**Kick-off: steering servo for the rental buggies**

Our customer runs a chain of tracks that rents out 1/10 four-wheel-drive buggies, and its own workshops repair them. Steering gears wear and horns work loose, so cars stand idle. We are to supply a brushless digital steering servo, with its horn and the mount that holds it in the car. Plan for 1,500 sets a year.

**Performance at 7.4 V**
- 2.15 N m for seconds, 0.7 N m without a time limit.
- 60 degrees in 0.085 s, unloaded.
- 120 degrees of driven travel. Straight ahead, the arm lies across the servo, 5 degrees off square; it needs at least 40 degrees each way from there.
- Free play at the horn: 0.7 degree at most.
- All parts must bear 2.25 N m at the output, which is 110 N sideways at the steering ball.

**What it must fit**
- Standard servo places, as the workshops also swap servos between cars: body 40 x 20 mm, tab holes on 48 x 10 mm, output axis 10 mm from the body's end, 25-tooth 5.9 mm spline.
- The steering link: a 5.5 mm ball, 20.5 mm from the output axis, its centre 34.2 mm above the chassis face.
- The chassis: five M3 screws from below. From the output axis, in mm across and along the servo, they stand at (-5, -34), (5, -34), (5, 14), (13.7, -20) and (13.7, 14).
- The car's side guard, which the mount continues at 26 degrees to the servo's length. It is 15 mm high where they meet.
- The receiver: 6.0 to 8.4 V and a pulse command, through the usual three-contact plug at 2.54 mm, good for 5 A.

**Use and repair**
- Dust, mud and splashes, and daily knocks against kerbs.
- 110 g at most for the whole set.
- Worn gears must be changed with hex keys, the servo still in the car and nothing unsoldered.

**Design reasoning**

**What the ball asks of the servo**

2.25 N m at 20.5 mm is 110 N at the ball. The lasting 0.7 N m is 34 N. The link's height puts the ball's centre below the top of a standard servo body, so the ball hangs beside the case. That limits the swing, but it also brings the side load down between the output bearings.

**A motor that fits 20 mm, and its ratio**

The widest motor that leaves a wall in a 20 mm body is about 17 mm across. I choose a bought inner-rotor motor, 17 x 17 mm, which runs at 31,000 rpm on 7.4 V. Stalled at 7.4 V it gives 11.2 mN m and draws 5 A, which is 2.24 mN m per ampere. At 8.4 V it would draw 5.7 A, more than the plug allows, so the board limits it to 4.7 A, or 10.5 mN m.

60 degrees in 0.085 s is 118 rpm, hence 262:1. I count on 77% for the whole train, a little under 94% per mesh: 10.5 mN m x 262 x 0.77 = 2.12 N m.

Three stages would need 6.4:1 each. A 10-tooth pinion then wants a 64-tooth wheel, which at module 0.5 is 32 mm across. Four stages of 9:51, 12:48, 10:35 and 10:33 keep every wheel under 17.2 mm.

**Four stages on two axes**

If each gear had its own axis in line, the centres would add up to 37.75 mm, and only 30 mm of case lies behind the output. So the train folds back: two gears share a fixed 2 mm pin 10.75 mm from the output, and one runs in line with the motor, 9 mm further on.

The motor pinion is then in the way of that gear's lower bearing. A tower on the deck stands round the pinion and carries a bush above it. The first wheel reaches the pinion through a window, and the second wheel is a hollow hat over the tower.

**Teeth that survive kerbs**

At 2.25 N m the last mesh carries 273 N. On a 4.4 mm face at module 0.5, with a form factor of about 0.28, that is some 440 MPa at the root. Brass would yield, so these gears are case-hardened 16MnCr5, whose core yields at about 600. The motor pinion carries only 8 N and can be brass.

Pinions have a profile shift of +0.4 against undercut and wheels -0.4, which keeps the centres standard. The pinions' teeth begin right at their wheels, where a hob has no run-out. Pinion and wheel are therefore cut apart, and each pinion is pressed through its wheel by its own shortened teeth.

**The output: bearings, stops and angle**

Two 6 x 10 x 2.5 mm ball bearings sit one on the other in the cover, and a 4 x 9 x 4 mm one in the deck. A single one in the cover would bear 248 N at 2.25 N m, against a static rating of 218 N, and one of larger diameter would cut away the ends of the stop arc. The pair needs a collar 3 mm high on the cover. That lifts the horn, so the ball hangs 8 mm below the arm. The stud's 3 mm neck then bends at 110 N x 7 mm / 2.65 mm³ = 290 MPa, about a third of what tempered 42CrMo4 yields at. The thread's 2.3 mm relief would see 110 N x 8 mm / 1.19 mm³ = 737 MPa without the flange's support, so the preload must be worked out. The ball's load acts 3.7 mm below the pair's middle. The potentiometer keys straight into the shaft's foot, so gear play does not enter its reading. Counting motor turns instead would lose the angle whenever the supply is cut.

With the horn in the middle of the stops and the arm square, the ball would strike the case after 51.5 degrees toward the motor's end. The horn therefore sits three spline teeth off the middle, which gives 45 degrees one way and 75 the other. A 2.5 mm spring pin in the output wheel meets the ends of an arc in the cover while the ball is still 1.8 mm clear. It carries 2.25 N m / 5.6 mm = 402 N against 2.19 kN in single shear.

The horn is milled from 7075 and clamped on the spline by an M3 screw across a slit, so spline clearance does not become play. An M3 thread in the shaft also takes horns with a centre screw.

**A case that sheds heat and keeps mud out**

A lasting 0.7 N m needs about 1.55 A. At the 1.6 A that the firmware allows, the windings shed 3.8 W cold, and 4.5 W when 50 K warmer. A plastic case would hold that heat in, so cover, middle and lid are 6061. At 1,500 a year I mill them: bearing and bush seats need cutting anyway, and walls go down to 0.6 mm. Six slots leave cooling fins, only 0.5 mm deep along the sides but nearly 4 mm at the corners.

Round-ended spigots locate cover and lid, and their ends meet metal, which sets the squeeze of a 0.5 mm nitrile ring at each joint to 0.1 mm. An O-ring seals the shaft and a rubber grommet the lead.

**Board and wires**

The board lies in the bottom of the case. A soft pad leads the MOSFETs' heat to the lid. All wires are soldered to the board, and none crosses the moving joint. The three lead wires leave one above the other, in a boot 3.4 mm wide.

**A mount the servo drops into**

The mount is moulded in PA6-GF30, as its posts, guard wall and bosses form one open shape that a two-part mould can make. Walls are 2.4 mm at the foot with 0.6 degree of draft. A closed hole for the lead would mean threading a 7.9 mm plug through it. Instead, a slot open to the top lies between the two posts under the output-end tab, and servo and lead drop straight in. One of those posts has no chassis screw below it and stands on a narrow leg.

**Assembly and repair**

Sensor and motor go into the middle case from below. From above come the first gear, its pin, the output gear, the hat gear and the upper gear, then ring and cover. The board is soldered while it hangs outside, then folds in under the lid.

For new gears, the workshop loosens the clamp, pulls off the horn, takes out four M2 screws and lifts the cover. The centre pin pulls out by hand. Board, lid and mount stay as they are.

**Check against the brief**

- 2.15 N m at 7.4 V: missed; the calculation gives 2.12, and that with cold windings. Copper gains 0.39% in resistance per K, so 11 K more brings the stalled motor's 5 A down to 4.8 A, whatever the board allows. The ratio must rise until samples hold 2.15 N m warm, and the board's limit must drop to keep a cold motor within 2.25 N m. At 6.0 V the motor draws only 4.05 A, which leaves 1.83 N m at 262:1. The model below still has the 262:1 train and the 4.7 A limit, and can't be released until both are changed.
- 0.7 N m without limit: to be tested. I expect about 50 K of rise at the case; firmware cuts the current back.
- 60 degrees in 0.085 s: missed; at 262:1 the steady speed just gives it, but friction and the time to get up to speed come on top. The higher ratio that the torque needs slows it further, so we ask the customer: may it take somewhat longer, as measured on the first samples?
- Travel: met for the bare ball, 120 degrees, with 45 and 75 from straight ahead. With the link's cup on the ball, the last part of the 75 is to be tested, as is the end of the 45, where the ball is 3 mm from the case.
- Strength at 2.25 N m: met by calculation for teeth, stop pin and bearings; still to be worked out for the other parts, among them the stud's thread, output shaft, centre pin, horn and mount. Of the first three, the bearings are nearest their limit. With the arm pointing out over the output end, tooth and link forces add: 290 N x 0.5 + 110 N x 0.75 = 228 N on the upper pair. The two may not share it evenly, but even two thirds of it, 152 N, is within one bearing's static rating of 218 N. The lower bearing takes the other 172 N, against about 225 N. The lasting torque gives 71 N on the pair.
- Play: to be tested; nominal sizes give about 0.55 degree, and tolerances on centres and bores can use up the rest, so they must be added up before release.
- Mass: not shown; 100 g is an estimate, only 9% under the 110 g allowed, so the pieces' masses must be summed from the model.
- Servo places, ball, chassis screws, guard and plug: met. Body 40 x 20 mm, axis 10 mm from its end, holes 48 x 10 mm, 25 teeth on 5.9 mm; 5.5 mm ball, 20.5 mm out and 34.2 mm up; five screws as listed; 15 mm high at 26 degrees; 2.54 mm pitch, 4.7 A of 5 A.
- Supply range and pulse command: to be tested with the board.
- Dust, mud and splashes: to be tested.
- Gear wear and the horn's hold: open until flank pressure and clamp force are worked out.
- Gear change in the car with hex keys: met for the steel gears, missed for the motor pinion. That is bonded to the motor's shaft, so a new one means a new motor and soldering. The tower also shuts it in from above, so there is no cheap cure: does the customer accept this for the one gear?

Three weak spots remain. No clutch lies between ball and gears, so kerb knocks reach the teeth. We ask the customer whether the car has a servo saver; if not, the horn needs one. The leg under the outer post is only about 2.1 mm wide low down, and its stiffness must be tested. The ball passes within 2 mm of the output-end tab and of a mount screw's head, so the link's cup must be tried there.

design.py (build123d, millimetres) builds the pieces and their assembly, and ends with product, the parts list, where each made piece names the folder of its shop programs. Its other words: bodies: what moves as one, the first standing still; joins: how the copies of a body hold; joints: a tree, each at 0 in the pose drawn; flexible: thin and springy; couples: gears, screws, belts and cables; cables: drawn only; order: each copy with the way it comes from, and how far; show: about six seconds of the product at work; stands: false if it is held, hung or bolted down; mounted: what a wall, door or bench holds; part_of: the larger machine; yearly: how many are made in a year; spec: the ratings, loads, sizes and flows of such a product; drives: what moves each axis; tools: tool points with their payload. Part 1 of 2:

FILE: design.py
"""Standard-size brushless steering servo with a clamping horn, on the moulded mount of a 1/10 buggy."""
import math

from build123d import *


# Case. The servo's pieces share one datum: the output axis, at the lid's underside.
SERVO_Z = 2.5  # the datum above the floor
WIDTH, LENGTH, HEIGHT, CORNER_R = 20, 40, 38.5, 1.7
CENTRE_Y = -10  # the case's middle, from the output axis
SEAM, RING_T, RING_GRIP = 0.4, 0.5, 0.1  # a case ring as squeezed, as cut, and how far it is stretched onto its spigot
CASE_LOW, CASE_TOP = 5.5, 30.8
LID_TOP, COVER_LOW = CASE_LOW - SEAM, CASE_TOP + SEAM
LIP_R, LIP_LOW, LIP_TOP, LIP_PLAY = 9.3, 2.5, 32, 0.03  # spigots that locate lid and cover
LEAD_IN = 0.2
FIN_COUNT, FIN_PITCH, FIN_TOP, FIN_GAP, CORE_R = 6, 3.5, 25, 1.8, 9.5  # the slots run round a core with round ends, and so are deep at the corners
FIN_LEVELS = [FIN_TOP - FIN_GAP / 2 - k * FIN_PITCH for k in range(FIN_COUNT)]  # each slot's lower wall
SCREW_POST_R, SCREW_POST_BLEND = 1.5, 4.2  # the lowest slot leaves a post round each lid screw
TAB_Z, TAB_T, TAB_SPAN, TAB_R = 27, 2.5, 54.4, 3
TAB_HOLE, TAB_SLOT, TAB_PITCH_X, TAB_PITCH_Y = 4.3, 2.8, 10, 48  # the standard servo's hole pattern
TAB_HOLES = [(i * TAB_PITCH_X / 2, CENTRE_Y + j * TAB_PITCH_Y / 2) for j in (-1, 1) for i in (-1, 1)]
SCREW_INSET, RECESS_D, COVER_RECESS, LID_RECESS, M2_CLEAR = 1.9, 4.3, 2.3, 2, 2.2
CORNERS = [(i * (WIDTH / 2 - SCREW_INSET), CENTRE_Y + j * (LENGTH / 2 - SCREW_INSET)) for j in (-1, 1) for i in (-1, 1)]
COVER_SCREW_L, LID_SCREW_L = 10, 8
CORNER_THREADS = ((CASE_LOW, FIN_LEVELS[-2]), (CASE_TOP, FIN_LEVELS[0] + FIN_GAP))  # each is tapped from a joint face through into a slot
COVER_BEVEL, COVER_ROUND, COLLAR_D, COLLAR_H, RING_STEP_D, RING_STEP_H = 0.7, 3, 13.4, 3, 15.4, 0.2
LID_BEVEL, LID_FLOOR, LID_LEDGE_R = 1.5, 0.9, 8.1

# Gear train: module, teeth of pinion and wheel, face of the wheel; 262:1 in all
STAGE_1, STAGE_2, STAGE_3, STAGE_4 = (0.3, 9, 51, 1), (0.3, 12, 48, 1.4), (0.4, 10, 35, 2.2), (0.5, 10, 33, 4.4)
PRESSURE_ANGLE, SHIFT, BACKLASH, PRESS, LIGHT_PRESS = 20, 0.4, 0.01, 0.02, 0.01
CENTRE_PIN_Y = -STAGE_4[0] * (STAGE_4[1] + STAGE_4[2]) / 2
MOTOR_Y = CENTRE_PIN_Y - STAGE_1[0] * (STAGE_1[1] + STAGE_1[2]) / 2
# Play at the horn: teeth and bores leave 0.05, 0.05 and 0.08 in the last three meshes, which count at radii of 8.25, 23 and 83: 0.55 degree
PIN_D, BUSH_BORE = 2, 2.02  # pressing closes a bush by 0.01
FIRST_BORE, UPPER_BORE = 2.05, 2.02  # too small to hone, so they are reamed to size; the quench moves them by 0.002
CENTRE_PIN_L, PIN_SEAT_DEPTH, PIN_SEAT_BEVEL = 15.8, 3.5, 0.1  # a push fit in a blind seat, whose edges bear 180 MPa at stall
THRUST_D, THRUST_T, SHIM_BORE, GEAR_GAP, WHEEL_GAP = 3, 0.2, 2.1, 0.2, 0.3  # the shim, and the collars under the first and the hat pinion
DECK_Z, GEAR_ROOM_R = 24.6, 8.7
FIRST_PINION_L, HAT_PINION_L, UPPER_PINION_L, JOURNAL_L = 2.8, 4, 6.8, 2.3
FIRST_STUB_D, HAT_STUB_D, UPPER_STUB_D = 3.9, 4.4, 5.5  # the shortened teeth that are pressed through each wheel
FIRST_Z = DECK_Z + THRUST_T
UPPER_Z = FIRST_Z + FIRST_PINION_L + THRUST_T
TRAIN_TOP = UPPER_Z + UPPER_PINION_L
HAT_Z, HAT_PINION_Z = FIRST_Z + STAGE_1[3] + WHEEL_GAP, TRAIN_TOP - HAT_PINION_L
HAT_D, HAT_HOLLOW_D, HAT_CROWN = 9.6, 7.4, 1.5
TOWER_D, TOWER_TOP, TOWER_BORE, TOWER_BORE_TOP, WINDOW_R, WINDOW_H = 6.6, HAT_PINION_Z - THRUST_T, 4.2, 26.8, 8.1, 1.5
BUSH_D, BUSH_L, BUSH_BOSS_D, END_FLOAT = 4, 2.5, 5.6, 0.1
WHEEL_ROOF, TRAIN_ROOF, POCKET_ROOF, POCKET_R = 32.6, 34.9, 37.3, 7.7

# Output shaft
SPLINE_TEETH, SPLINE_D, SPLINE_ROOT_D = 25, 5.9, 5.26  # the 25T servo spline; it is milled in an indexer, as the finest hob is too coarse
SPLINE_Z, SPLINE_L, SPLINE_PLAY, SPLINE_RELIEF_D, SPLINE_RELIEF_W, HUB_FILLET = 42.35, 4.2, 0.03, 5.2, 0.6, 0.3
UPPER_BEARING, LOWER_BEARING = (6, 10, 2.5, 7), (4, 9, 4, 5.6)  # MR106 and 684, shielded: bore, outside, width and inner ring
UPPER_COUNT = 2  # one on the other: a single one is too weak, and one of larger diameter would cut into the stop arc
UPPER_SEAT_D, LOWER_SEAT_D = (bearing[1] - LIGHT_PRESS / 2 for bearing in (UPPER_BEARING, LOWER_BEARING))  # light press fits
UPPER_JOURNAL_D, LOWER_JOURNAL_D = (bearing[0] - LIGHT_PRESS / 2 for bearing in (UPPER_BEARING, LOWER_BEARING))  # push fits, so that cover and gear lift off by hand
UPPER_SHOULDER_D, LOWER_SHOULDER_D, BEARING_PLAY, SHAFT_BEVEL = 6.6, 5.2, 0.1, 0.3
SHAFT_HOLE, SEAL_CORD, SEAL_GROOVE_D, SEAL_GROOVE_W = 6.2, 1, 7.65, 1.15
SEAL_LEAD_L, SEAL_LEAD_ANGLE, SEAL_LEAD_R = 0.55, 20, 0.2  # the groove's lead-in to ISO 3601-2, whose mouth is wider than the free O-ring
SEAL_MOUTH_D = SEAL_GROOVE_D + 2 * SEAL_LEAD_L * math.tan(math.radians(SEAL_LEAD_ANGLE))
SHAFT_THREAD, SHAFT_DRILL = 5, 6.5
KEY_W, KEY_GRIP, KEY_OFFSET, KEY_DEPTH, KEY_BEVEL = 1.2, 0.04, 0.3, 2, 0.3  # the sensor's plastic blade is tight in its slot, and off centre so that it enters one way only
STOP_R, STOP_PIN_D, STOP_PIN_L, STOP_SLOT_W, STOP_ANGLE = 5.6, 2.5, 6, 3, 88
TRAVEL, OVERTRAVEL, HORN_TEETH_OFF = 120, 5, 3  # the controller's travel, how far short of the nearer stop it ends, and the horn's place on the spline

# Motor, sensor, board and lead
MOTOR_D, MOTOR_L, MOTOR_FACE_Z, MOTOR_BORE, MOTOR_SHAFT_D = 17, 17, 20.7, 17.06, 1.5
MOTOR_SCREW_X, MOTOR_SCREW_Z, MOTOR_SCREW_RECESS, SMALL_CLEAR = 5.5, MOTOR_FACE_Z + 1.2, 3.3, 1.8
MOTOR_PINION_Z, MOTOR_PINION_L, MOTOR_SCREW_L, MOTOR_THREAD, MAGNET_D, MAGNET_L = 24.2, 2.2, 3, 2.5, 6, 12
MOTOR_FLAT, BOND_PLAY = 0.55, 0.03  # the shaft's flat, from its axis; the pinion is too thin for a press fit, so it is keyed and bonded
TERMINAL_W, TERMINAL_REACH, TERMINAL_H, TERMINAL_TOP, TAG_REACH = 11.4, 10, 2.6, 7, 9.35
BAY_R, POT_Z, POT_PILOT_D, POT_PILOT_H = 8.2, 19.5, 7.4, 0.8
POT_D, POT_H, POT_EAR_W, POT_FLANGE_T, POT_SCREW_X, POT_SCREW_L, POT_SHAFT_D, POT_LUG_L = 9, 5, 3.4, 1, 6.2, 4, 3, 1.5
# The board lies in a rebate of the case with its flat parts toward the lid; 1.7 is free under it, for wire ends that are clipped to 0.7
BOARD_R, BOARD_T, BOARD_PLAY, BOARD_SLACK = 8.6, 0.8, 0.1, 0.1  # the pad takes up the slack, so that a thick board can't hold the lid open
BOARD_SEAT_Z = LIP_LOW + BOARD_SLACK + BOARD_T
PHASE_HOLES = [(k * 4.8, -7.6) for k in (-1, 0, 1)]  # seen from the lid
HALL_HOLES = [(0.8 + k * 1.6, -5.2) for k in range(-2, 3)]
POT_HOLES = [(-2.4, k * 1.5) for k in (-2, -1, 0)]
LEAD_HOLES = [(0, 1 - k * 2) for k in (-1, 0, 1)]
CAPACITOR_HOLES = [(4.6, 0.4 + side * 1.25) for side in (-1, 1)]
POWER_HOLE_D, SIGNAL_HOLE_D, CAPACITOR_HOLE_D = 0.9, 0.6, 0.8
FET_Y, PAD_L, PAD_W, PAD_T, PAD_R = -10.4, 15.8, 3, 1, 0.5  # the pad covers the six MOSFETs only; they press 0.1 into it, and it is free all round
LEAD_D, PHASE_WIRE_D, SIGNAL_WIRE_D = 1.3, 0.9, 0.6
ARCH_R, ARCH_Z, COIL_R, COIL_Z, COIL_RISE = 2.7, 13.8, 2.2, 8.2, 0.75  # service loops, which let the board hang 13 below the case for soldering
POT_LUGS = [(-x, y + COIL_RISE) for x, y in POT_HOLES]
NOTCH_W, NOTCH_H, LEAD_PITCH = 3, 7, 1.7  # the wires leave one above the other, so that the boot passes between the mount's posts
GROMMET_NECK, GROMMET_H, GROMMET_HOLE, GROMMET_W, GROMMET_BOOT, GROMMET_FLANGE = 3.4, 7.6, 1.15, 5.4, 3, 1.2  # as moulded: notch and wires squeeze it by an eighth
LEAD_Z = CASE_LOW + NOTCH_H / 2
PLUG_W, PLUG_T, PLUG_L, PLUG_PITCH, PLUG_AT, PLUG_ANGLE, LOOP_R = 7.9, 2.6, 14, 2.54, (29, 26), -30, 9  # JR servo plug

# Horn and ball stud
HORN_ANGLE = -5  # the arm, from -x
HUB_D, HUB_H, TIP_D, ARM_T, ARM_REACH, HORN_BEVEL, HORN_BLEND = 10, 9.5, 8.8, 4.5, 20.5, 0.4, 0.5
CLAMP_END, CLAMP_W, CLAMP_H, CLAMP_R, CLAMP_SCREW_X, CLAMP_SCREW_L, SLIT_W = 7.6, 9, 6, 0.6, 5.1, 8, 0.8
HORN_BORE, HORN_MOUTH_D, M3_CLEAR, M3_MOUTH = 5.4, 6.7, 3.2, 3.5
HORN_Z = SPLINE_Z - (HORN_MOUTH_D - HORN_BORE) / 2  # the horn's countersink seats on the shaft's bevel, clear of the collar
BALL_D, BALL_DROP, BALL_FLAT, STUD_L, STUD_SOCKET, STUD_SOCKET_DEPTH = 5.5, 8, 2.3, 5, 2, 2
STUD_FLANGE_D, STUD_FLANGE_T, STUD_NECK_D, STUD_RELIEF_D, STUD_RELIEF_W, STUD_PILOT_D, STUD_PILOT_DEPTH = 5, 1, 3, 2.3, 1, 2.05, 2.5

# Mount, about the output axis at the floor
CHASSIS_Z, MOUNT_TOP, WALL, DRAFT, RIM_R = 2, SERVO_Z + TAB_Z, 2.4, 0.6, 0.5
END_Y, GUARD_X, SIDE_X, MOUNT_CORNER_R, SKIRT_END_X = -38.4, -9.9, 13.3, 2.2, -9.5
GUARD_ANGLE, GUARD_L, GUARD_HIGH_L, GUARD_SLOPE_L, GUARD_LOW, GUARD_TIP_R = 26, 44.8, 14.8, 11.8, 17, 1.8
RAIL_END, RAIL_H = 27, 2.5
COLUMN_D, POST_D, POST_H, BRIDGE_T, WEB_L, ROOT_R = 6.8, 7.6, 10, 2.6, 3.8, 0.6
LEAD_SLOT_W, SILL_Z, LEG_X, POST_FLOOR = 4.4, 6.5, -5, 1.5  # boot and lead drop through a slot between the far posts; the outer post stands on a leg behind the case
LEG_DRAFT = 3  # the mould's halves shut on each other in the plane of the leg's outer face
SIDE_BOSSES = [(13.7, -20), (13.7, TAB_HOLES[-1][1])]
FLARE_Y, FLARE_OUT, SIDE_DIP = -29.5, 1.8, (-15, -8, 2, 9)
PILOT_D, PILOT_DEPTH, MOUNT_SCREW_L = 2.6, 13, 10
WASHER_D, WASHER_T = 7.5, 0.5

BASE = (Align.CENTER, Align.CENTER, Align.MIN)


def level(z):
    return Plane.XY.offset(z)


def obround(radius, near=2 * CENTRE_Y, far=0):
    """Two half circles on the case's centre line, and the band between them."""
    with BuildSketch(mode=Mode.PRIVATE) as plan:
        with Locations((0, (near + far) / 2)):
            SlotCenterToCenter(far - near, 2 * radius, rotation=90)
    return plan.sketch


def case_plan():
    with BuildSketch(mode=Mode.PRIVATE) as plan:
        with Locations((0, CENTRE_Y)):
            RectangleRounded(WIDTH, LENGTH, CORNER_R)
    return plan.sketch


def polar(radius, degrees):
    return (radius * math.cos(math.radians(degrees)), radius * math.sin(math.radians(degrees)))


def tip_d(module, teeth, shift):
    return module * (teeth + 2 + 2 * shift)


def root_d(module, teeth, shift):
    return module * (teeth - 2.5 + 2 * shift)


def half_tooth(radius, module, teeth, shift, thinned=BACKLASH):
    """Half the angle that an involute tooth takes up at this radius."""
    alpha = math.radians(PRESSURE_ANGLE)
    at = math.acos(min(module * teeth * math.cos(alpha) / 2 / radius, 1))
    thick = module * (math.pi / 2 + 2 * shift * math.tan(alpha)) - thinned
    return math.degrees(thick / (module * teeth) + math.tan(alpha) - alpha - math.tan(at) + at)


def gear_plan(module, teeth, shift):
    """Involute teeth with round roots, the first on +x."""
    root, tip, gap = root_d(module, teeth, shift) / 2, tip_d(module, teeth, shift) / 2, 180 / teeth
    foot = max(root + module / 2, module * teeth * math.cos(math.radians(PRESSURE_ANGLE)) / 2)
    flank = [(r, half_tooth(r, module, teeth, shift)) for r in (foot + (tip - foot) * (k / 4) ** 1.5 for k in range(5))]
    open_by, land = gap - flank[0][1], flank[-1][1]
    with BuildLine(mode=Mode.PRIVATE) as tooth:
        for side in (-1, 1):
            Spline([polar(r, side * half) for r, half in flank])
        ThreePointArc(polar(tip, -land), (tip, 0), polar(tip, land))
        Spline([polar(r, gap + share * open_by) for r, share in ((foot, -1), (root + module / 8, -0.75), (root, 0), (root + module / 8, 0.75), (foot, 1))])
    return Face(Wire([edge.rotate(Axis.Z, 2 * k * gap) for k in range(teeth) for edge in tooth.edges()]))


def wheel_bore(stage, stub_d):
    """The corners of a wheel's bore. Its slots are as wide as the shortened teeth of this stage's pinion, and their round ends are a light press on the ground tips."""
    module, teeth = stage[:2]
    inside, outside = (root_d(module, teeth, SHIFT) + module) / 2, (stub_d - LIGHT_PRESS) / 2
    flank = [(r, half_tooth(r, module, teeth, SHIFT)) for r in (inside + (outside - inside) * k / 5 for k in range(6))]
    tooth = [(r, -half) for r, half in flank] + [(outside, share * flank[-1][1]) for share in (-0.5, 0, 0.5)] + flank[::-1]
    return [polar(r, k * 360 / teeth + half) for k in range(teeth) for r, half in tooth]


def horn_bore():
    """The corners of the 25T socket: a blunt rib for each of the spline's 90 degree grooves."""
    apex = SPLINE_ROOT_D / 2 + SPLINE_PLAY
    near, far = HORN_BORE / 2 - apex, (SPLINE_D - SPLINE_ROOT_D) / 2
    rib = [(apex + far, -far), (apex + near, -near), (apex + near, near), (apex + far, far)]
    return [tuple(Vector(corner).rotate(Axis.Z, k * 360 / SPLINE_TEETH))[:2] for k in range(SPLINE_TEETH) for corner in rib]


def post_blend():
    """The centre of the blend from the core to the screw post of the +x +y corner, on the long side."""
    post, core, reach = math.hypot(*CORNERS[-1]), CORE_R + SCREW_POST_BLEND, SCREW_POST_R + SCREW_POST_BLEND
    return polar(core, 45 - math.degrees(math.acos((core**2 + post**2 - reach**2) / (2 * core * post))))


def slot_plan(posts=False):
    """What a slot takes out of the case's plan."""
    with BuildSketch(mode=Mode.PRIVATE) as core:
        add(obround(CORE_R))
        if posts:
            blends = [post_blend(), post_blend()[::-1]]
            with BuildSketch(mode=Mode.PRIVATE) as post:
                Polygon((0, 0), blends[0], CORNERS[-1], blends[1], align=None)
                with Locations(CORNERS[-1]):
                    Circle(SCREW_POST_R)
                with Locations(*blends):
                    Circle(SCREW_POST_BLEND, mode=Mode.SUBTRACT)
            with Locations(*[Location((0, y), turn) for y, turn in ((0, 0), (0, 90), (2 * CENTRE_Y, 180), (2 * CENTRE_Y, 270))]):
                add(post.sketch)
    with BuildSketch(mode=Mode.PRIVATE) as plan:
        with Locations((0, CENTRE_Y)):
            Rectangle(2 * WIDTH, 2 * LENGTH)
        add(core.sketch, mode=Mode.SUBTRACT)
    return plan.sketch


def make_middle_case():
    with BuildPart() as case:
        with BuildSketch(level(CASE_LOW)):
            add(case_plan())
        extrude(amount=CASE_TOP - CASE_LOW)
        # Tabs with open slots
        with BuildSketch(level(TAB_Z)):
            with Locations((0, CENTRE_Y)):
                RectangleRounded(WIDTH, TAB_SPAN, TAB_R)
            with Locations(*TAB_HOLES):
                Circle(TAB_HOLE / 2, mode=Mode.SUBTRACT)
            with Locations(*[(x, y + math.copysign(TAB_HOLE / 2, y)) for x, y in TAB_HOLES]):
                Rectangle(TAB_SLOT, TAB_HOLE, mode=Mode.SUBTRACT)
        extrude(amount=TAB_T)
        # Spigots for lid and cover
        with BuildSketch(level(LIP_LOW)):
            add(obround(LIP_R))
        extrude(amount=LIP_TOP - LIP_LOW)
        for end in (0, -1):
            chamfer(case.faces().sort_by(Axis.Z)[end].edges(), LEAD_IN)
        # Slots that leave the cooling fins
        for z in FIN_LEVELS:
            with BuildSketch(level(z)):
                add(slot_plan(posts=z == FIN_LEVELS[-1]))
            extrude(amount=FIN_GAP, mode=Mode.SUBTRACT)
        # Gear room, round the tower that carries the hat gear's lower bush over the motor pinion
        with BuildSketch(level(DECK_Z)):
            add(obround(GEAR_ROOM_R))
        extrude(amount=LIP_TOP - DECK_Z, mode=Mode.SUBTRACT)
        with Locations((0, MOTOR_Y, DECK_Z)):
            Cylinder(TOWER_D / 2, TOWER_TOP - DECK_Z, align=BASE)
        with Locations((0, CENTRE_PIN_Y, DECK_Z)):
            Cylinder(WINDOW_R, WINDOW_H, align=BASE, mode=Mode.SUBTRACT)
        # Bay for sensor and wires, the board's rebate, and the motor's bore
        for plan, roof in ((obround(BAY_R, MOTOR_Y), POT_Z), (obround(BOARD_R + BOARD_PLAY), BOARD_SEAT_Z)):
            extrude(plan, amount=roof, dir=(0, 0, 1), mode=Mode.SUBTRACT)
        with Locations((0, MOTOR_Y)):
            Cylinder(MOTOR_BORE / 2, MOTOR_FACE_Z, align=BASE, mode=Mode.SUBTRACT)
            Cylinder(TOWER_BORE / 2, TOWER_BORE_TOP, align=BASE, mode=Mode.SUBTRACT)
        with Locations((0, CENTRE_Y + LENGTH / 2)):
            Box(NOTCH_W, WIDTH / 2, CASE_LOW + NOTCH_H, align=BASE, mode=Mode.SUBTRACT)
        # Seats and holes in the deck
        with Locations((0, 0, DECK_Z)):
            CounterBoreHole(POT_PILOT_D / 2, LOWER_SEAT_D / 2, LOWER_BEARING[2], DECK_Z - POT_Z)
        with Locations((0, CENTRE_PIN_Y, DECK_Z)):
            CounterSinkHole(PIN_D / 2, PIN_D / 2 + PIN_SEAT_BEVEL, PIN_SEAT_DEPTH, 90)
        with Locations((0, MOTOR_Y, TOWER_TOP)):
            Hole(BUSH_D / 2, BUSH_L)
        with Locations(*[(side * MOTOR_SCREW_X, MOTOR_Y, DECK_Z) for side in (-1, 1)]):
            CounterBoreHole(SMALL_CLEAR / 2, MOTOR_SCREW_RECESS / 2, DECK_Z - MOTOR_SCREW_Z, DECK_Z - MOTOR_FACE_Z)
        with Locations(*[(side * POT_SCREW_X, 0, DECK_Z) for side in (-1, 1)]):
            Hole(1.6 / 2, DECK_Z - POT_Z)  # M1.6
        for face, end in CORNER_THREADS:
            with Locations(*[(x, y, (face + end) / 2) for x, y in CORNERS]):
                Cylinder(2 / 2, abs(end - face), mode=Mode.SUBTRACT)  # M2
    return case.part


def pocket_plan():
    """What is milled out of the cover's roof, round the bosses of the two bushes."""
    channel = POCKET_R - BUSH_BOSS_D / 2
    with BuildSketch(mode=Mode.PRIVATE) as plan:
        add(obround(POCKET_R, MOTOR_Y, CENTRE_PIN_Y))
        with Locations((0, CENTRE_PIN_Y)):
            Rectangle(WIDTH, WIDTH, align=(Align.CENTER, Align.MIN), mode=Mode.SUBTRACT)
        with Locations(*[(side * (POCKET_R - channel / 2), CENTRE_PIN_Y) for side in (-1, 1)]):
            Circle(channel / 2)
        with Locations((0, CENTRE_PIN_Y), (0, MOTOR_Y)):
            Circle(BUSH_BOSS_D / 2, mode=Mode.SUBTRACT)
    return plan.sketch


def stop_sweep():
    """Half the arc of the stop recess: the pin meets its ends at STOP_ANGLE."""
    return STOP_ANGLE - math.degrees((STOP_SLOT_W - STOP_PIN_D) / 2 / STOP_R)


def make_cover():
    with BuildPart() as cover:
        with BuildSketch(level(COVER_LOW)):
            add(case_plan())
        extrude(amount=HEIGHT - COVER_LOW)
        # Bevels along the sides and the far end, a round across the near end
        with BuildSketch(Plane.XZ) as across:
            with Locations((0, HEIGHT / 2)):
                Rectangle(WIDTH, HEIGHT)
            chamfer(across.vertices().group_by(Axis.Y)[-1], COVER_BEVEL)
        extrude(amount=LENGTH, both=True, mode=Mode.INTERSECT)
        with BuildSketch(Plane.YZ) as along:
            with Locations((CENTRE_Y, HEIGHT / 2)):
                Rectangle(LENGTH, HEIGHT)
            fillet(along.vertices().group_by(Axis.Y)[-1].sort_by(Axis.X)[0], COVER_ROUND)
            chamfer(along.vertices().group_by(Axis.X)[-1].sort_by(Axis.Y)[-1], COVER_BEVEL)
        extrude(amount=WIDTH, both=True, mode=Mode.INTERSECT)
        # Collar round the output, on a bevelled ring
        with Locations((0, 0, HEIGHT)):
            Cone(RING_STEP_D / 2, RING_STEP_D / 2 - RING_STEP_H, RING_STEP_H, align=BASE)
            Cylinder(COLLAR_D / 2, COLLAR_H, align=BASE)
        # Rebate, gear room and roof pocket
        for plan, roof in ((obround(LIP_R + LIP_PLAY), LIP_TOP), (obround(GEAR_ROOM_R), WHEEL_ROOF), (obround(POCKET_R, MOTOR_Y, CENTRE_PIN_Y), TRAIN_ROOF), (pocket_plan(), POCKET_ROOF)):
            extrude(plan, amount=roof, dir=(0, 0, 1), mode=Mode.SUBTRACT)
        with BuildSketch():
            SlotArc(Edge.make_circle(STOP_R, start_angle=90 - stop_sweep(), end_angle=90 + stop_sweep()), STOP_SLOT_W)
        extrude(amount=TRAIN_ROOF, mode=Mode.SUBTRACT)
        # Seats for bearing and bushes, and the shaft's hole
        seat_top = TRAIN_ROOF + UPPER_COUNT * UPPER_BEARING[2]
        for d, top in ((UPPER_SEAT_D, seat_top), (SHAFT_HOLE, HEIGHT + COLLAR_H)):
            Cylinder(d / 2, top, align=BASE, mode=Mode.SUBTRACT)
        with Locations((0, CENTRE_PIN_Y), (0, MOTOR_Y)):
            Cylinder(BUSH_D / 2, TRAIN_TOP + END_FLOAT + BUSH_L, align=BASE, mode=Mode.SUBTRACT)
        # The shaft seal's groove, behind a lead-in with both its edges rounded
        lead_in, groove_top = [(SEAL_MOUTH_D / 2, seat_top), (SEAL_GROOVE_D / 2, seat_top + SEAL_LEAD_L)], seat_top + SEAL_GROOVE_W
        with BuildSketch(Plane.XZ) as groove:
            Polygon((0, TRAIN_ROOF), (UPPER_SEAT_D / 2, TRAIN_ROOF), (UPPER_SEAT_D / 2, seat_top), *lead_in, (SEAL_GROOVE_D / 2, groove_top), (0, groove_top), align=None)
            fillet([groove.vertices().sort_by_distance(corner)[0] for corner in lead_in], SEAL_LEAD_R)
        revolve(axis=Axis.Z, mode=Mode.SUBTRACT)
        with Locations(*[(x, y, HEIGHT) for x, y in CORNERS]):
            CounterBoreHole(M2_CLEAR / 2, RECESS_D / 2, COVER_RECESS, HEIGHT)
    return cover.part


def make_lid():
    with BuildPart() as lid:
        extrude(case_plan(), amount=LID_TOP)
        chamfer(lid.faces().sort_by(Axis.Z)[0].edges(), LID_BEVEL)
        for radius, floor in ((LIP_R + LIP_PLAY, LIP_LOW), (LID_LEDGE_R, LID_FLOOR)):
            with BuildSketch(level(floor)):
                add(obround(radius))
            extrude(amount=LID_TOP, mode=Mode.SUBTRACT)
        with Locations(*[Location((x, y, 0), (180, 0, 0)) for x, y in CORNERS]):
            CounterBoreHole(M2_CLEAR / 2, RECESS_D / 2, LID_RECESS, LID_TOP)
    return lid.part


def make_case_ring():
    with BuildPart() as ring:
        with BuildSketch():
            add(case_plan())
            add(obround(LIP_R - RING_GRIP), mode=Mode.SUBTRACT)
            with Locations(*CORNERS):
                Circle(M2_CLEAR / 2, mode=Mode.SUBTRACT)
        extrude(amount=RING_T)
    return ring.part


def pinion(stage, length, stub_d, stub_from, stub_l):
    """A pinion's teeth, turned down where its wheel sits."""
    with BuildPart(mode=Mode.PRIVATE) as gear:
        extrude(gear_plan(stage[0], stage[1], SHIFT), amount=length, dir=(0, 0, 1))
        with BuildSketch(level(stub_from)):
            Circle(stub_d)
            Circle(stub_d / 2, mode=Mode.SUBTRACT)
        extrude(amount=stub_l, mode=Mode.SUBTRACT)
    return gear.part


def make_first_pinion():
    """It runs on the centre pin, and stands on the deck by its collar."""
    with BuildPart() as gear:
        add(pinion(STAGE_2, FIRST_PINION_L, FIRST_STUB_D, 0, STAGE_1[3]))
        with Locations((0, 0, -THRUST_T)):
            Cylinder(THRUST_D / 2, THRUST_T, align=BASE)
        Hole(FIRST_BORE / 2)
    return gear.part


def make_hat_pinion():
    """It is cut on its shaft, which runs in a bush at each end, so that the hanging wheel can't cock it."""
    with BuildPart() as gear:
        with Locations((0, 0, -THRUST_T - JOURNAL_L)):
            Cylinder(PIN_D / 2, 2 * JOURNAL_L + THRUST_T + HAT_PINION_L + END_FLOAT, align=BASE)
        chamfer(gear.edges().filter_by(GeomType.CIRCLE), LEAD_IN)
        with Locations((0, 0, -THRUST_T)):
            Cylinder(THRUST_D / 2, THRUST_T, align=BASE)
        add(pinion(STAGE_3, HAT_PINION_L, HAT_STUB_D, 0, HAT_CROWN))
    return gear.part


def make_upper_pinion():
    with BuildPart() as gear:
        add(pinion(STAGE_4, UPPER_PINION_L, UPPER_STUB_D, UPPER_PINION_L - STAGE_3[3], STAGE_3[3]))
        Hole(UPPER_BORE / 2)
    return gear.part


def make_motor_pinion():
    with BuildPart() as gear:
        with BuildSketch():
            add(gear_plan(STAGE_1[0], STAGE_1[1], SHIFT))
            with BuildSketch(mode=Mode.SUBTRACT):
                Circle((MOTOR_SHAFT_D + BOND_PLAY) / 2)
                with Locations((MOTOR_FLAT + BOND_PLAY / 2, 0)):
                    Rectangle(MOTOR_SHAFT_D, MOTOR_SHAFT_D, align=(Align.MIN, Align.CENTER), mode=Mode.SUBTRACT)
        extrude(amount=MOTOR_PINION_L, dir=(0, 0, 1))
    return gear.part


def wheel(stage, bore):
    with BuildPart() as gear:
        with BuildSketch():
            add(gear_plan(stage[0], stage[2], -SHIFT))
            Polygon(*bore, align=None, mode=Mode.SUBTRACT)
        extrude(amount=stage[3], dir=(0, 0, 1))
    return gear.part


def make_first_wheel():
    return wheel(STAGE_1, wheel_bore(STAGE_2, FIRST_STUB_D))


def make_upper_wheel():
    return wheel(STAGE_3, wheel_bore(STAGE_4, UPPER_STUB_D))


def make_hat_wheel():
    hollow = HAT_PINION_Z - HAT_Z
    with BuildPart() as gear:
        extrude(gear_plan(STAGE_2[0], STAGE_2[2], -SHIFT), amount=STAGE_2[3], dir=(0, 0, 1))
        Cylinder(HAT_D / 2, hollow + HAT_CROWN, align=BASE)
        Cylinder(HAT_HOLLOW_D / 2, hollow, align=BASE, mode=Mode.SUBTRACT)
        with BuildSketch(level(hollow)):
            Polygon(*wheel_bore(STAGE_3, HAT_STUB_D), align=None)
        extrude(amount=HAT_CROWN, mode=Mode.SUBTRACT)
    return gear.part


def shaft_levels():
    """From the output wheel's underside: the shaft's foot, its two shoulders, and the spline's two ends."""
    heights = (DECK_Z - LOWER_BEARING[2], DECK_Z, TRAIN_ROOF - BEARING_PLAY, SPLINE_Z, SPLINE_Z + SPLINE_L)
    return [z - UPPER_Z for z in heights]


def make_output_gear():
    foot, lower, upper, spline, top = shaft_levels()
    with BuildPart() as gear:
        extrude(gear_plan(STAGE_4[0], STAGE_4[2], -SHIFT), amount=STAGE_4[3], dir=(0, 0, 1))
        for d, start, end in ((LOWER_JOURNAL_D, foot, lower), (LOWER_SHOULDER_D, lower, 0), (UPPER_SHOULDER_D, 0, upper), (UPPER_JOURNAL_D, upper, spline), (SPLINE_D, spline, top)):
            with Locations((0, 0, start)):
                Cylinder(d / 2, end - start, align=BASE)
        circles = gear.edges().filter_by(lambda edge: edge.is_closed)
        chamfer(circles.group_by(Axis.Z)[0] + circles.group_by(Axis.Z)[-1], LEAD_IN)
        fillet(gear.edges().filter_by(lambda edge: edge.is_closed).filter_by_position(Axis.Z, -0.1, STAGE_4[3] + 0.1), HUB_FILLET)
        # The spline's 90 degree grooves, and the relief in which they run out
        with BuildSketch(level(spline)):
            with PolarLocations(SPLINE_ROOT_D / 2, SPLINE_TEETH):
                Rectangle(0.5, 0.5, rotation=-45, align=Align.MIN)
        extrude(amount=SPLINE_L, mode=Mode.SUBTRACT)
        with BuildSketch(level(spline)):
            Circle(SPLINE_D)
            Circle(SPLINE_RELIEF_D / 2, mode=Mode.SUBTRACT)
        extrude(amount=SPLINE_RELIEF_W, mode=Mode.SUBTRACT)
        chamfer(gear.edges().filter_by(GeomType.CIRCLE).filter_by_position(Axis.Z, spline - 0.01, spline + 0.01).sort_by(SortBy.RADIUS)[-1], SHAFT_BEVEL)
        with Locations((0, 0, top)):
            Hole(3 / 2, SHAFT_THREAD)  # M3, for horns with a centre screw
            Hole(2.5 / 2, SHAFT_DRILL)
        with Locations((KEY_OFFSET, 0, foot)):
            Box(KEY_W - KEY_GRIP, LOWER_BEARING[0], KEY_DEPTH, align=BASE, mode=Mode.SUBTRACT)
        with Locations((0, STOP_R)):
            Hole(STOP_PIN_D / 2)
    return gear.part


def make_bush():
    with BuildPart() as bush:
        Cylinder((BUSH_D + PRESS) / 2, BUSH_L, align=BASE)
        chamfer(bush.edges().group_by(Axis.Z)[-1], LEAD_IN)
        with Locations(Rot(180, 0, 0)):
            CounterSinkHole(BUSH_BORE / 2, BUSH_BORE / 2 + LEAD_IN, counter_sink_angle=90)
    return bush.part


def arm_plan():
    """The arm tapers from the hub to a round tip."""
    taper = math.degrees(math.asin((HUB_D - TIP_D) / 2 / ARM_REACH))
    (hub_x, hub_y), (tip_x, tip_y) = polar(HUB_D / 2, 90 + taper), polar(TIP_D / 2, 90 + taper)
    with BuildSketch(mode=Mode.PRIVATE) as plan:
        with BuildLine():
            ThreePointArc((hub_x, -hub_y), (HUB_D / 2, 0), (hub_x, hub_y))
            ThreePointArc((tip_x - ARM_REACH, tip_y), (-ARM_REACH - TIP_D / 2, 0), (tip_x - ARM_REACH, -tip_y))
            for side in (-1, 1):
                Line((hub_x, side * hub_y), (tip_x - ARM_REACH, side * tip_y))
        make_face()
    return plan.sketch


def clamp_plan():
    with BuildSketch(mode=Mode.PRIVATE) as plan:
        Rectangle(CLAMP_END, CLAMP_W, align=(Align.MIN, Align.CENTER))
        fillet(plan.vertices().group_by(Axis.X)[-1], CLAMP_R)
    return plan.sketch


def make_horn():
    with BuildPart() as horn:
        # Arm; its top is cut down round the hub, and blends into it
        with BuildSketch():
            add(arm_plan())
        extrude(amount=ARM_T + HORN_BLEND)
        chamfer(horn.faces().sort_by(Axis.Z)[-1].edges(), HORN_BEVEL + HORN_BLEND)
        with BuildSketch(Plane.XZ) as relief:
            with Locations((HUB_D / 2, ARM_T)):
                Rectangle(ARM_REACH, ARM_T, align=Align.MIN)
            fillet(relief.vertices().group_by(Axis.X)[0].sort_by(Axis.Y)[0], HORN_BLEND)
        revolve(axis=Axis.Z, mode=Mode.SUBTRACT)
        # Clamp block, in the middle of the hub's height so that the horn fits either way up
        with BuildPart() as block:
            with BuildSketch(level((HUB_H - CLAMP_H) / 2)):
                add(clamp_plan())
            extrude(amount=CLAMP_H)
            chamfer(block.faces().sort_by(Axis.Z)[-1].edges(), HORN_BEVEL)
        # Hub with the 25T socket
        Cylinder(HUB_D / 2, HUB_H, align=BASE)
        chamfer(horn.faces().sort_by(Axis.Z)[-1].edges(), HORN_BEVEL)
        with BuildSketch():
            Polygon(*horn_bore(), align=None)
        extrude(amount=HUB_H, mode=Mode.SUBTRACT)
        with Locations((0, 0, HUB_H), Rot(180, 0, 0)):
            CounterSinkHole(2 / 2, HORN_MOUTH_D / 2, HUB_H / 2, 90)
        with Locations((-ARM_REACH, 0, ARM_T)):
            CounterSinkHole(3 / 2, M3_MOUTH / 2, ARM_T, 90)  # M3, for the ball stud
        # Clamp screw: clear on the head's side, M3 beyond the slit
        with Locations(Location((CLAMP_SCREW_X, CLAMP_W / 2, HUB_H / 2), (-90, 0, 0))):
            CounterBoreHole(3 / 2, M3_CLEAR / 2, CLAMP_W / 2, CLAMP_W)
        Box(CLAMP_END, SLIT_W, HUB_H, align=(Align.MIN, Align.CENTER, Align.MIN), mode=Mode.SUBTRACT)
    return horn.part


def make_ball_stud():
    """The flange's face lies at z = 0, the thread above it and the ball below."""
    neck_end = -BALL_DROP + math.sqrt(BALL_D**2 - STUD_NECK_D**2) / 2
    flat_r = math.sqrt(BALL_D**2 / 4 - BALL_FLAT**2)
    with BuildPart() as stud:
        with BuildSketch(Plane.XZ):
            with BuildLine():
                Polyline((flat_r, -BALL_DROP - BALL_FLAT), (0, -BALL_DROP - BALL_FLAT), (0, STUD_L), (STUD_RELIEF_D / 2, STUD_L), (3 / 2, STUD_L - (3 - STUD_RELIEF_D) / 2), (3 / 2, STUD_RELIEF_W),
                         (STUD_RELIEF_D / 2, STUD_RELIEF_W), (STUD_RELIEF_D / 2, 0), (STUD_FLANGE_D / 2, 0), (STUD_FLANGE_D / 2, -STUD_FLANGE_T), (STUD_NECK_D / 2, -STUD_FLANGE_T), (STUD_NECK_D / 2, neck_end))
                ThreePointArc((STUD_NECK_D / 2, neck_end), (BALL_D / 2, -BALL_DROP), (flat_r, -BALL_DROP - BALL_FLAT))
            make_face()
        revolve(axis=Axis.Z)
        with BuildSketch(level(-BALL_DROP - BALL_FLAT)):
            RegularPolygon(STUD_SOCKET / 2, 6, major_radius=False)
        extrude(amount=STUD_SOCKET_DEPTH, mode=Mode.SUBTRACT)
        with Locations((0, 0, -BALL_DROP - BALL_FLAT)):
            Cylinder(STUD_PILOT_D / 2, STUD_PILOT_DEPTH, align=BASE, mode=Mode.SUBTRACT)
    return stud.part


def guard_plane():
    """The guard wall's outer face: x runs along it from the corner, y up, z into the wall."""
    along = Vector(polar(1, 90 + GUARD_ANGLE))
    return Plane((GUARD_X, END_Y, 0), x_dir=along, z_dir=along.cross(Vector(0, 0, 1)))


def wall_plan(inset=0):
    """Guard wall, end wall and side wall: at the chassis, or higher up, where the draft has taken inset off each face."""
    guard, far, mitre = guard_plane(), SIDE_BOSSES[1][1], math.tan(math.radians(45 - GUARD_ANGLE / 2))
    outer, inner = ([(SIDE_X - depth, far), (SIDE_X - depth, END_Y + depth), (GUARD_X + depth * mitre, END_Y + depth), tuple(guard.from_local_coords((GUARD_L - inset, 0, depth)))[:2]] for depth in (inset, WALL - inset))
    with BuildSketch(mode=Mode.PRIVATE) as plan:
        Polygon(*outer[::-1], *inner, align=None)
        fillet(plan.vertices().group_by(Axis.Y)[0], MOUNT_CORNER_R - inset)
        fillet(plan.vertices().filter_by_position(Axis.Y, END_Y + WALL - inset - 0.01, END_Y + WALL - inset + 0.01), RIM_R + inset)
    return plan.sketch


def post_underside():
    """Under the outer far post: level, then down its leg to the chassis, as x and z."""
    low = MOUNT_TOP - POST_H
    return [(-WIDTH / 2, low), (LEG_X, low), (LEG_X + (low - CHASSIS_Z) * math.tan(math.radians(LEG_DRAFT)), CHASSIS_Z)]


def chassis_holes():
    return [*TAB_HOLES[:2], TAB_HOLES[3], *SIDE_BOSSES]


def make_mount():
    rise, lean = MOUNT_TOP - CHASSIS_Z, math.tan(math.radians(DRAFT))
    far, (boss_x, boss_y) = SIDE_BOSSES[1][1], SIDE_BOSSES[0]
    with BuildPart() as mount:
        with BuildSketch(level(CHASSIS_Z)):
            add(wall_plan())
        with BuildSketch(level(MOUNT_TOP)):
            add(wall_plan(rise * lean))
        loft(ruled=True)
        # The guard wall drops to the height of the buggy's side guard, and the side wall dips to bare the fins
        with BuildSketch(guard_plane()):
            Polygon((GUARD_HIGH_L, MOUNT_TOP), (GUARD_HIGH_L + GUARD_SLOPE_L, GUARD_LOW), (GUARD_L, GUARD_LOW), (GUARD_L, MOUNT_TOP), align=None)
        extrude(amount=2 * WALL, both=True, mode=Mode.SUBTRACT)
        with BuildSketch(Plane.YZ.offset(SIDE_X)):
            Polygon(*zip(SIDE_DIP, (MOUNT_TOP, GUARD_LOW, GUARD_LOW, MOUNT_TOP)), align=None)
        extrude(amount=2 * WALL, both=True, mode=Mode.SUBTRACT)
        fillet([edge for edge in mount.edges().filter_by_position(Axis.Z, GUARD_LOW - 0.1, MOUNT_TOP) if edge.length < WALL and edge.center().X < GUARD_X - WALL], GUARD_TIP_R)
        fillet([edge for edge in mount.edges().filter_by_position(Axis.Z, GUARD_LOW - 0.1, MOUNT_TOP) if edge.length > 4 * WALL and abs(guard_plane().to_local_coords(edge.center()).Z) < WALL / 2], RIM_R)
        # Skirt that laps the chassis's edge, and the rail
        with BuildSketch():
            add(wall_plan())
            with Locations((SKIRT_END_X, 0)):
                Rectangle(GUARD_L, 2 * GUARD_L, align=(Align.MIN, Align.CENTER), mode=Mode.SUBTRACT)
        extrude(amount=CHASSIS_Z)
        with BuildPart() as rail:
            with BuildSketch(level(CHASSIS_Z)):
                with Locations((SIDE_X - WALL, END_Y)):
                    Rectangle(RAIL_END - SIDE_X + WALL, WALL, align=(Align.MIN, Align.MIN))
            extrude(amount=RAIL_H, taper=DRAFT)
            fillet(rail.faces().sort_by(Axis.Z)[-1].edges().sort_by(Axis.X)[1:], RIM_R)
        # Columns under the near tab, and bosses for the chassis screws; the side wall flares out to the first
        with Locations(*[(x, y, CHASSIS_Z) for x, y in TAB_HOLES[:2] + SIDE_BOSSES]):
            Cone(COLUMN_D / 2, COLUMN_D / 2 - rise * lean, rise, align=BASE)
        with BuildSketch(level(CHASSIS_Z)):
            Polygon((SIDE_X - WALL + RIM_R, FLARE_Y), (SIDE_X - RIM_R, FLARE_Y), (SIDE_X + FLARE_OUT, boss_y - COLUMN_D / 4), (SIDE_X - WALL + RIM_R, boss_y - COLUMN_D / 4), align=None)
        extrude(amount=rise, taper=DRAFT)
        # A web shuts the narrow wedge between the guard wall and its column
        with BuildSketch(level(CHASSIS_Z)):
            Polygon(*(tuple(guard_plane().from_local_coords((along, 0, WALL - 2 * RIM_R)))[:2] for along in (WEB_L, WALL / 2)), (TAB_HOLES[0][0], END_Y + WALL / 2), TAB_HOLES[0], align=None)
        extrude(amount=rise, taper=DRAFT)
        # Bridge with two posts under the far tab
        with Locations(*[(x, y, CHASSIS_Z) for x, y in TAB_HOLES[2:]]):
            Cone(POST_D / 2, POST_D / 2 - rise * lean, rise, align=BASE)
        with BuildSketch(level(CHASSIS_Z)):
            with Locations((TAB_HOLES[2][0], far)):
                Rectangle(boss_x - TAB_HOLES[2][0], BRIDGE_T, align=(Align.MIN, Align.CENTER))
        extrude(amount=rise, taper=DRAFT)
        # Blends where columns and posts meet the walls
        roots = mount.edges().filter_by(GeomType.BSPLINE).filter_by_position(Axis.X, -TAB_PITCH_X / 2, RAIL_END).filter_by(lambda edge: edge.bounding_box().size.Z > POST_H / 2)
        fillet([edge for edge in roots if any(math.dist(tuple(edge.center())[:2], hole) < POST_D / 2 for hole in TAB_HOLES + SIDE_BOSSES)], ROOT_R)
        # The lead's slot is open to the top, so that the servo drops straight in; the outer post is cut back to its leg
        with BuildSketch(Plane.XZ.offset(-far)) as slot:
            with Locations((0, SILL_Z)):
                Trapezoid(LEAD_SLOT_W, rise, 90 + DRAFT, align=(Align.CENTER, Align.MIN))
            fillet(slot.vertices().group_by(Axis.Y)[0], ROOT_R)
            Polygon((-WIDTH / 2, CHASSIS_Z), *post_underside()[::-1], align=None)
        extrude(amount=POST_D, both=True, mode=Mode.SUBTRACT)
        # Cored holes, in which the M3 screws form their threads
        with Locations(*[(x, y, CHASSIS_Z) for x, y in chassis_holes()], *[Location((x, y, MOUNT_TOP), (180, 0, 0)) for x, y in chassis_holes()]):
            Cone(PILOT_D / 2, PILOT_D / 2 - PILOT_DEPTH * lean, PILOT_DEPTH, align=BASE, mode=Mode.SUBTRACT)
        with Locations(Location((*TAB_HOLES[2], MOUNT_TOP), (180, 0, 0))):
            Cone(PILOT_D / 2, PILOT_D / 2 - (POST_H - POST_FLOOR) * lean, POST_H - POST_FLOOR, align=BASE, mode=Mode.SUBTRACT)
    return mount.part


def cap_screw(d, length, head_d, socket):
    """ISO 4762."""
    with BuildPart() as screw:
        Cylinder(head_d / 2, d, align=BASE)
        with Locations((0, 0, -length)):
            Cylinder(d / 2, length, align=BASE)
        chamfer(screw.edges().filter_by(GeomType.CIRCLE).group_by(Axis.Z)[-1], d / 12)
        chamfer(screw.edges().filter_by(GeomType.CIRCLE).group_by(Axis.Z)[0], d / 8)
        with BuildSketch(level(d)):
            RegularPolygon(socket / 2, 6, major_radius=False)
        extrude(amount=-0.55 * d, mode=Mode.SUBTRACT)
    return screw.part


def make_cover_screw():
    return cap_screw(2, COVER_SCREW_L, 3.8, 1.5)


def make_lid_screw():
    return cap_screw(2, LID_SCREW_L, 3.8, 1.5)


def make_clamp_screw():
    return cap_screw(3, CLAMP_SCREW_L, 5.5, 2.5)


def make_mount_screw():
    """M3 with the button head of ISO 7380."""
    head_r, head_h, rim, crown_r = 2.85, 1.65, 0.25, 1.25
    with BuildPart() as screw:
        with BuildSketch(Plane.XZ):
            with BuildLine():
                Polyline((crown_r, head_h), (0, head_h), (0, -MOUNT_SCREW_L), (1.1, -MOUNT_SCREW_L), (3 / 2, 0.4 - MOUNT_SCREW_L), (3 / 2, 0), (head_r, 0), (head_r, rim))
                RadiusArc((crown_r, head_h), (head_r, rim), 3.1)
            make_face()
        revolve(axis=Axis.Z)
        with BuildSketch(level(head_h)):
            RegularPolygon(2 / 2, 6, major_radius=False)
        extrude(amount=-1.1, mode=Mode.SUBTRACT)
    return screw.part


def plain_ring(bore, outside, width):
    with BuildPart() as ring:
        Cylinder(outside / 2, width, align=BASE)
        Hole(bore / 2)
    return ring.part


def make_washer():
    return plain_ring(M3_CLEAR, WASHER_D, WASHER_T)


def make_shim():
    return plain_ring(SHIM_BORE, THRUST_D, THRUST_T)


def bearing_ring(size, outer):
    """One ring of a deep-groove ball bearing."""
    bore, outside, width, race = size
    return plain_ring(race + 0.1, outside, width) if outer else plain_ring(bore, race, width)


def make_upper_outer_ring():
    return bearing_ring(UPPER_BEARING, True)


def make_upper_inner_ring():
    return bearing_ring(UPPER_BEARING, False)


def make_lower_outer_ring():
    return bearing_ring(LOWER_BEARING, True)


def make_lower_inner_ring():
    return bearing_ring(LOWER_BEARING, False)


def make_centre_pin():
    """A needle roller, DIN 5402."""
    with BuildPart() as pin:
        Cylinder(PIN_D / 2, CENTRE_PIN_L, align=BASE)
        chamfer(pin.edges().filter_by(GeomType.CIRCLE), LEAD_IN)
    return pin.part


def make_stop_pin():
    """ISO 8752, as fitted; its slot lies in the line of the load."""
    wall, slot = 0.5, 0.3
    with BuildPart() as pin:
        Cylinder(STOP_PIN_D / 2, STOP_PIN_L, align=BASE)
        chamfer(pin.edges().filter_by(GeomType.CIRCLE), wall / 2)
        Hole(STOP_PIN_D / 2 - wall)
        Box(STOP_PIN_D, slot, STOP_PIN_L, align=(Align.MIN, Align.CENTER, Align.MIN), mode=Mode.SUBTRACT)
    return pin.part


def make_shaft_seal():
    with BuildPart() as seal:
        Torus((UPPER_BEARING[0] + SEAL_CORD) / 2, SEAL_CORD / 2)
    return seal.part


def make_motor_screw():
    return cap_screw(1.6, MOTOR_SCREW_L, 3, 1.5)


def make_sensor_screw():
    return cap_screw(1.6, POT_SCREW_L, 3, 1.5)


def make_motor_stator():
    """Can, windings, Hall sensors and terminal block; the mounting face lies at z = 0."""
    with BuildPart() as stator:
        with Locations((0, 0, -MOTOR_L)):
            Cylinder(MOTOR_D / 2, MOTOR_L, align=BASE)
        chamfer(stator.edges().filter_by(GeomType.CIRCLE), 0.4)
        Cylinder(TOWER_BORE / 2 - 0.05, 0.8, align=BASE)
        with Locations((0, 0, TERMINAL_TOP - MOTOR_FACE_Z)):
            Box(TERMINAL_W, TERMINAL_REACH, TERMINAL_H, align=(Align.CENTER, Align.MIN, Align.MAX))
        with Locations((0, 0, -MOTOR_L / 2)):
            Cylinder(MAGNET_D / 2 + 0.2, MAGNET_L + 1, mode=Mode.SUBTRACT)
        Hole(MOTOR_SHAFT_D / 2 + 0.02)
        with Locations(*[(side * MOTOR_SCREW_X, 0, 0) for side in (-1, 1)]):
            Hole(1.6 / 2, MOTOR_THREAD)  # M1.6
    return stator.part


def make_motor_rotor():
    with BuildPart() as rotor:
        with Locations((0, 0, 0.2 - MOTOR_L)):
            Cylinder(MOTOR_SHAFT_D / 2, MOTOR_L - 0.2 + MOTOR_PINION_Z + MOTOR_PINION_L - MOTOR_FACE_Z, align=BASE)
        chamfer(rotor.edges().group_by(Axis.Z)[-1], 0.15)
        with Locations((MOTOR_FLAT, 0, MOTOR_PINION_Z - MOTOR_FACE_Z)):
            Box(MOTOR_SHAFT_D, MOTOR_SHAFT_D, MOTOR_PINION_L, align=(Align.MIN, Align.CENTER, Align.MIN), mode=Mode.SUBTRACT)
        with Locations((0, 0, -MOTOR_L / 2)):
            Cylinder(MAGNET_D / 2, MAGNET_L)
    return rotor.part


def make_sensor_body():
    """Servo potentiometer with a two-hole flange, which lies at z = 0, and three solder lugs."""
    with BuildPart() as body:
        with BuildSketch():
            Circle(POT_D / 2)
            SlotCenterToCenter(2 * POT_SCREW_X, POT_EAR_W)
            with Locations(*[(side * POT_SCREW_X, 0) for side in (-1, 1)]):
                Circle(SMALL_CLEAR / 2, mode=Mode.SUBTRACT)
        extrude(amount=-POT_FLANGE_T)
        with Locations((0, 0, -POT_H)):
            Cylinder(POT_D / 2, POT_H, align=BASE)
        Cylinder(POT_PILOT_D / 2 - 0.05, POT_PILOT_H, align=BASE)
        with Locations(*[(x, y, -POT_H - POT_LUG_L) for x, y in POT_LUGS]):
            Box(0.3, 0.9, POT_LUG_L, align=BASE)
        with Locations((0, 0, POT_PILOT_H)):
            Hole(POT_SHAFT_D / 2 + 0.02, POT_H)
    return body.part

def make_sensor_shaft():
    """Its bevelled blade is pressed into the foot of the output shaft."""
    shoulder = DECK_Z - LOWER_BEARING[2] - POT_Z - GEAR_GAP
    with BuildPart() as shaft:
        with Locations((0, 0, POT_PILOT_H - POT_H)):
            Cylinder(POT_SHAFT_D / 2, POT_H - POT_PILOT_H + shoulder + KEY_DEPTH, align=BASE)
        with Locations(*[(KEY_OFFSET + side * (KEY_W + POT_SHAFT_D) / 2, 0, shoulder) for side in (-1, 1)]):
            Box(POT_SHAFT_D, POT_SHAFT_D, KEY_DEPTH, align=BASE, mode=Mode.SUBTRACT)
        chamfer(shaft.edges().filter_by(Axis.Y).group_by(Axis.Z)[-1], KEY_BEVEL)
    return shaft.part


def make_board():
    """Its flat parts stand on top, and it is fitted upside down."""
    with BuildPart() as board:
        with BuildSketch():
            add(obround(BOARD_R))
            for holes, d in ((PHASE_HOLES + LEAD_HOLES, POWER_HOLE_D), (HALL_HOLES + POT_HOLES, SIGNAL_HOLE_D), (CAPACITOR_HOLES, CAPACITOR_HOLE_D)):
                with Locations(*holes):
                    Circle(d / 2, mode=Mode.SUBTRACT)
        extrude(amount=BOARD_T)
    return board.part


def make_thermal_pad():
    with BuildPart() as pad:
        with BuildSketch():
            RectangleRounded(PAD_L, PAD_W, PAD_R)
        extrude(amount=PAD_T)
    return pad.part


def make_grommet():
    """Its neck fills the case's notch, between a flange inside and a boot outside; each wire is sealed and gripped in a hole of its own. The middle wire lies at z = 0."""
    wall, half, inside = CENTRE_Y + LENGTH / 2, GROMMET_H / 2, BAY_R - GROMMET_FLANGE
    tip, lip = half - GROMMET_FLANGE / 2, half + GROMMET_FLANGE / 2
    with BuildPart() as grommet:
        with BuildSketch(Plane.YZ):
            Polygon((inside, -half), (wall, -half), (wall + GROMMET_BOOT, -tip), (wall + GROMMET_BOOT, tip), (wall + GROMMET_FLANGE, lip), (wall, lip), (wall, half), (inside, half), align=None)
        extrude(amount=GROMMET_NECK / 2, both=True)
        with BuildSketch(level(-half)):
            with Locations((0, inside)):
                Rectangle(GROMMET_W, GROMMET_FLANGE, align=(Align.CENTER, Align.MIN))
            Circle(BAY_R, mode=Mode.INTERSECT)
        extrude(amount=half + lip)
        with BuildSketch(Plane.XZ):
            with GridLocations(0, LEAD_PITCH, 1, 3):
                Circle(GROMMET_HOLE / 2)
        extrude(amount=-WIDTH, mode=Mode.SUBTRACT)
    return grommet.part


def make_plug():
    """Three sockets at 2.54; two bevelled edges key it. The wires come in at y = 0."""
    with BuildPart() as plug:
        Box(PLUG_W, PLUG_L, PLUG_T, align=(Align.CENTER, Align.MAX, Align.MIN))
        chamfer(plug.edges().filter_by(Axis.Y).group_by(Axis.Z)[-1], 0.7)
        with Locations(*[(k * PLUG_PITCH, -PLUG_L, PLUG_T / 2) for k in (-1, 0, 1)]):
            Box(1, 12, 1, mode=Mode.SUBTRACT)
        with Locations(*[(k * PLUG_PITCH, -PLUG_L / 2, PLUG_T) for k in (-1, 0, 1)]):
            Box(1.5, 4, 0.6, mode=Mode.SUBTRACT)
    return plug.part


def meshed(turn, teeth, mate_teeth, toward):
    """How a gear must be turned to mesh with one that is turned so, and from which it lies toward that angle."""
    return toward + 180 + 180 / mate_teeth - (turn - toward) * teeth / mate_teeth


# The horn sits three teeth off the middle of the stops, so that the stop pin acts while the hanging ball is still 1.8 clear of the case
OUTPUT_TURN = HORN_ANGLE + HORN_TEETH_OFF * 360 / SPLINE_TEETH
UPPER_TURN = meshed(OUTPUT_TURN, STAGE_4[2], STAGE_4[1], -90)
HAT_TURN = meshed(UPPER_TURN, STAGE_3[2], STAGE_3[1], -90)
FIRST_TURN = meshed(HAT_TURN, STAGE_2[2], STAGE_2[1], 90)
ROTOR_TURN = meshed(FIRST_TURN, STAGE_1[2], STAGE_1[1], -90)
PLUG_PLACE = Location((*PLUG_AT, 0), PLUG_ANGLE)


def on_servo(x, y, z, turn=0):
    return Location((x, y, SERVO_Z + z), turn)


if __name__ == "__main__":
    horn_at, output_at = on_servo(0, 0, HORN_Z, HORN_ANGLE), on_servo(0, 0, UPPER_Z, OUTPUT_TURN)
    ring, cover_screw, lid_screw, mount_screw, washer = make_case_ring(), make_cover_screw(), make_lid_screw(), make_mount_screw(), make_washer()
    bush, motor_screw, sensor_screw = make_bush(), make_motor_screw(), make_sensor_screw()
    upper_outer_ring, upper_inner_ring = make_upper_outer_ring(), make_upper_inner_ring()
    assembly = Compound(children=[
        Location() * make_mount(),  # Mount-1
        on_servo(0, 0, 0) * make_middle_case(),  # Middle case-1
        on_servo(0, 0, 0) * make_cover(),  # Cover-1
        on_servo(0, 0, 0) * make_lid(),  # Lid-1
        *[on_servo(0, 0, z - (RING_T - SEAM) / 2) * ring for z in (CASE_TOP, LID_TOP)],  # Case ring
        *[on_servo(x, y, HEIGHT - COVER_RECESS) * cover_screw for x, y in CORNERS],  # Cover screw
        *[on_servo(x, y, LID_RECESS) * Rot(180, 0, 0) * lid_screw for x, y in CORNERS],  # Lid screw
        *[on_servo(x, y, TAB_Z + TAB_T) * washer for x, y in TAB_HOLES],  # Washer
        *[on_servo(x, y, TAB_Z + TAB_T + WASHER_T) * mount_screw for x, y in TAB_HOLES],  # Mount screw
        on_servo(0, MOTOR_Y, MOTOR_FACE_Z) * make_motor_stator(),  # Motor stator-1
        on_servo(0, MOTOR_Y, MOTOR_FACE_Z, ROTOR_TURN) * make_motor_rotor(),  # Motor rotor-1
        *[on_servo(side * MOTOR_SCREW_X, MOTOR_Y, MOTOR_SCREW_Z) * motor_screw for side in (-1, 1)],  # Motor screw
        on_servo(0, MOTOR_Y, MOTOR_PINION_Z, ROTOR_TURN) * make_motor_pinion(),  # Motor pinion-1
        on_servo(0, CENTRE_PIN_Y, FIRST_Z, FIRST_TURN) * make_first_wheel(),  # First wheel-1
        on_servo(0, CENTRE_PIN_Y, FIRST_Z, FIRST_TURN) * make_first_pinion(),  # First pinion-1
        on_servo(0, MOTOR_Y, HAT_Z, HAT_TURN) * make_hat_wheel(),  # Hat wheel-1
        on_servo(0, MOTOR_Y, HAT_PINION_Z, HAT_TURN) * make_hat_pinion(),  # Hat pinion-1
        on_servo(0, CENTRE_PIN_Y, TRAIN_TOP - STAGE_3[3], UPPER_TURN) * make_upper_wheel(),  # Upper wheel-1
        on_servo(0, CENTRE_PIN_Y, UPPER_Z, UPPER_TURN) * make_upper_pinion(),  # Upper pinion-1
        output_at * make_output_gear(),  # Output gear-1
        output_at * Pos(0, STOP_R, UPPER_PINION_L - STOP_PIN_L) * make_stop_pin(),  # Stop pin-1
        on_servo(0, CENTRE_PIN_Y, DECK_Z - PIN_SEAT_DEPTH) * make_centre_pin(),  # Centre pin-1
        on_servo(0, CENTRE_PIN_Y, UPPER_Z - THRUST_T) * make_shim(),  # Shim-1
        on_servo(0, CENTRE_PIN_Y, TRAIN_TOP + END_FLOAT) * bush,  # Bush-1
        on_servo(0, MOTOR_Y, TRAIN_TOP + END_FLOAT) * bush,  # Bush-2
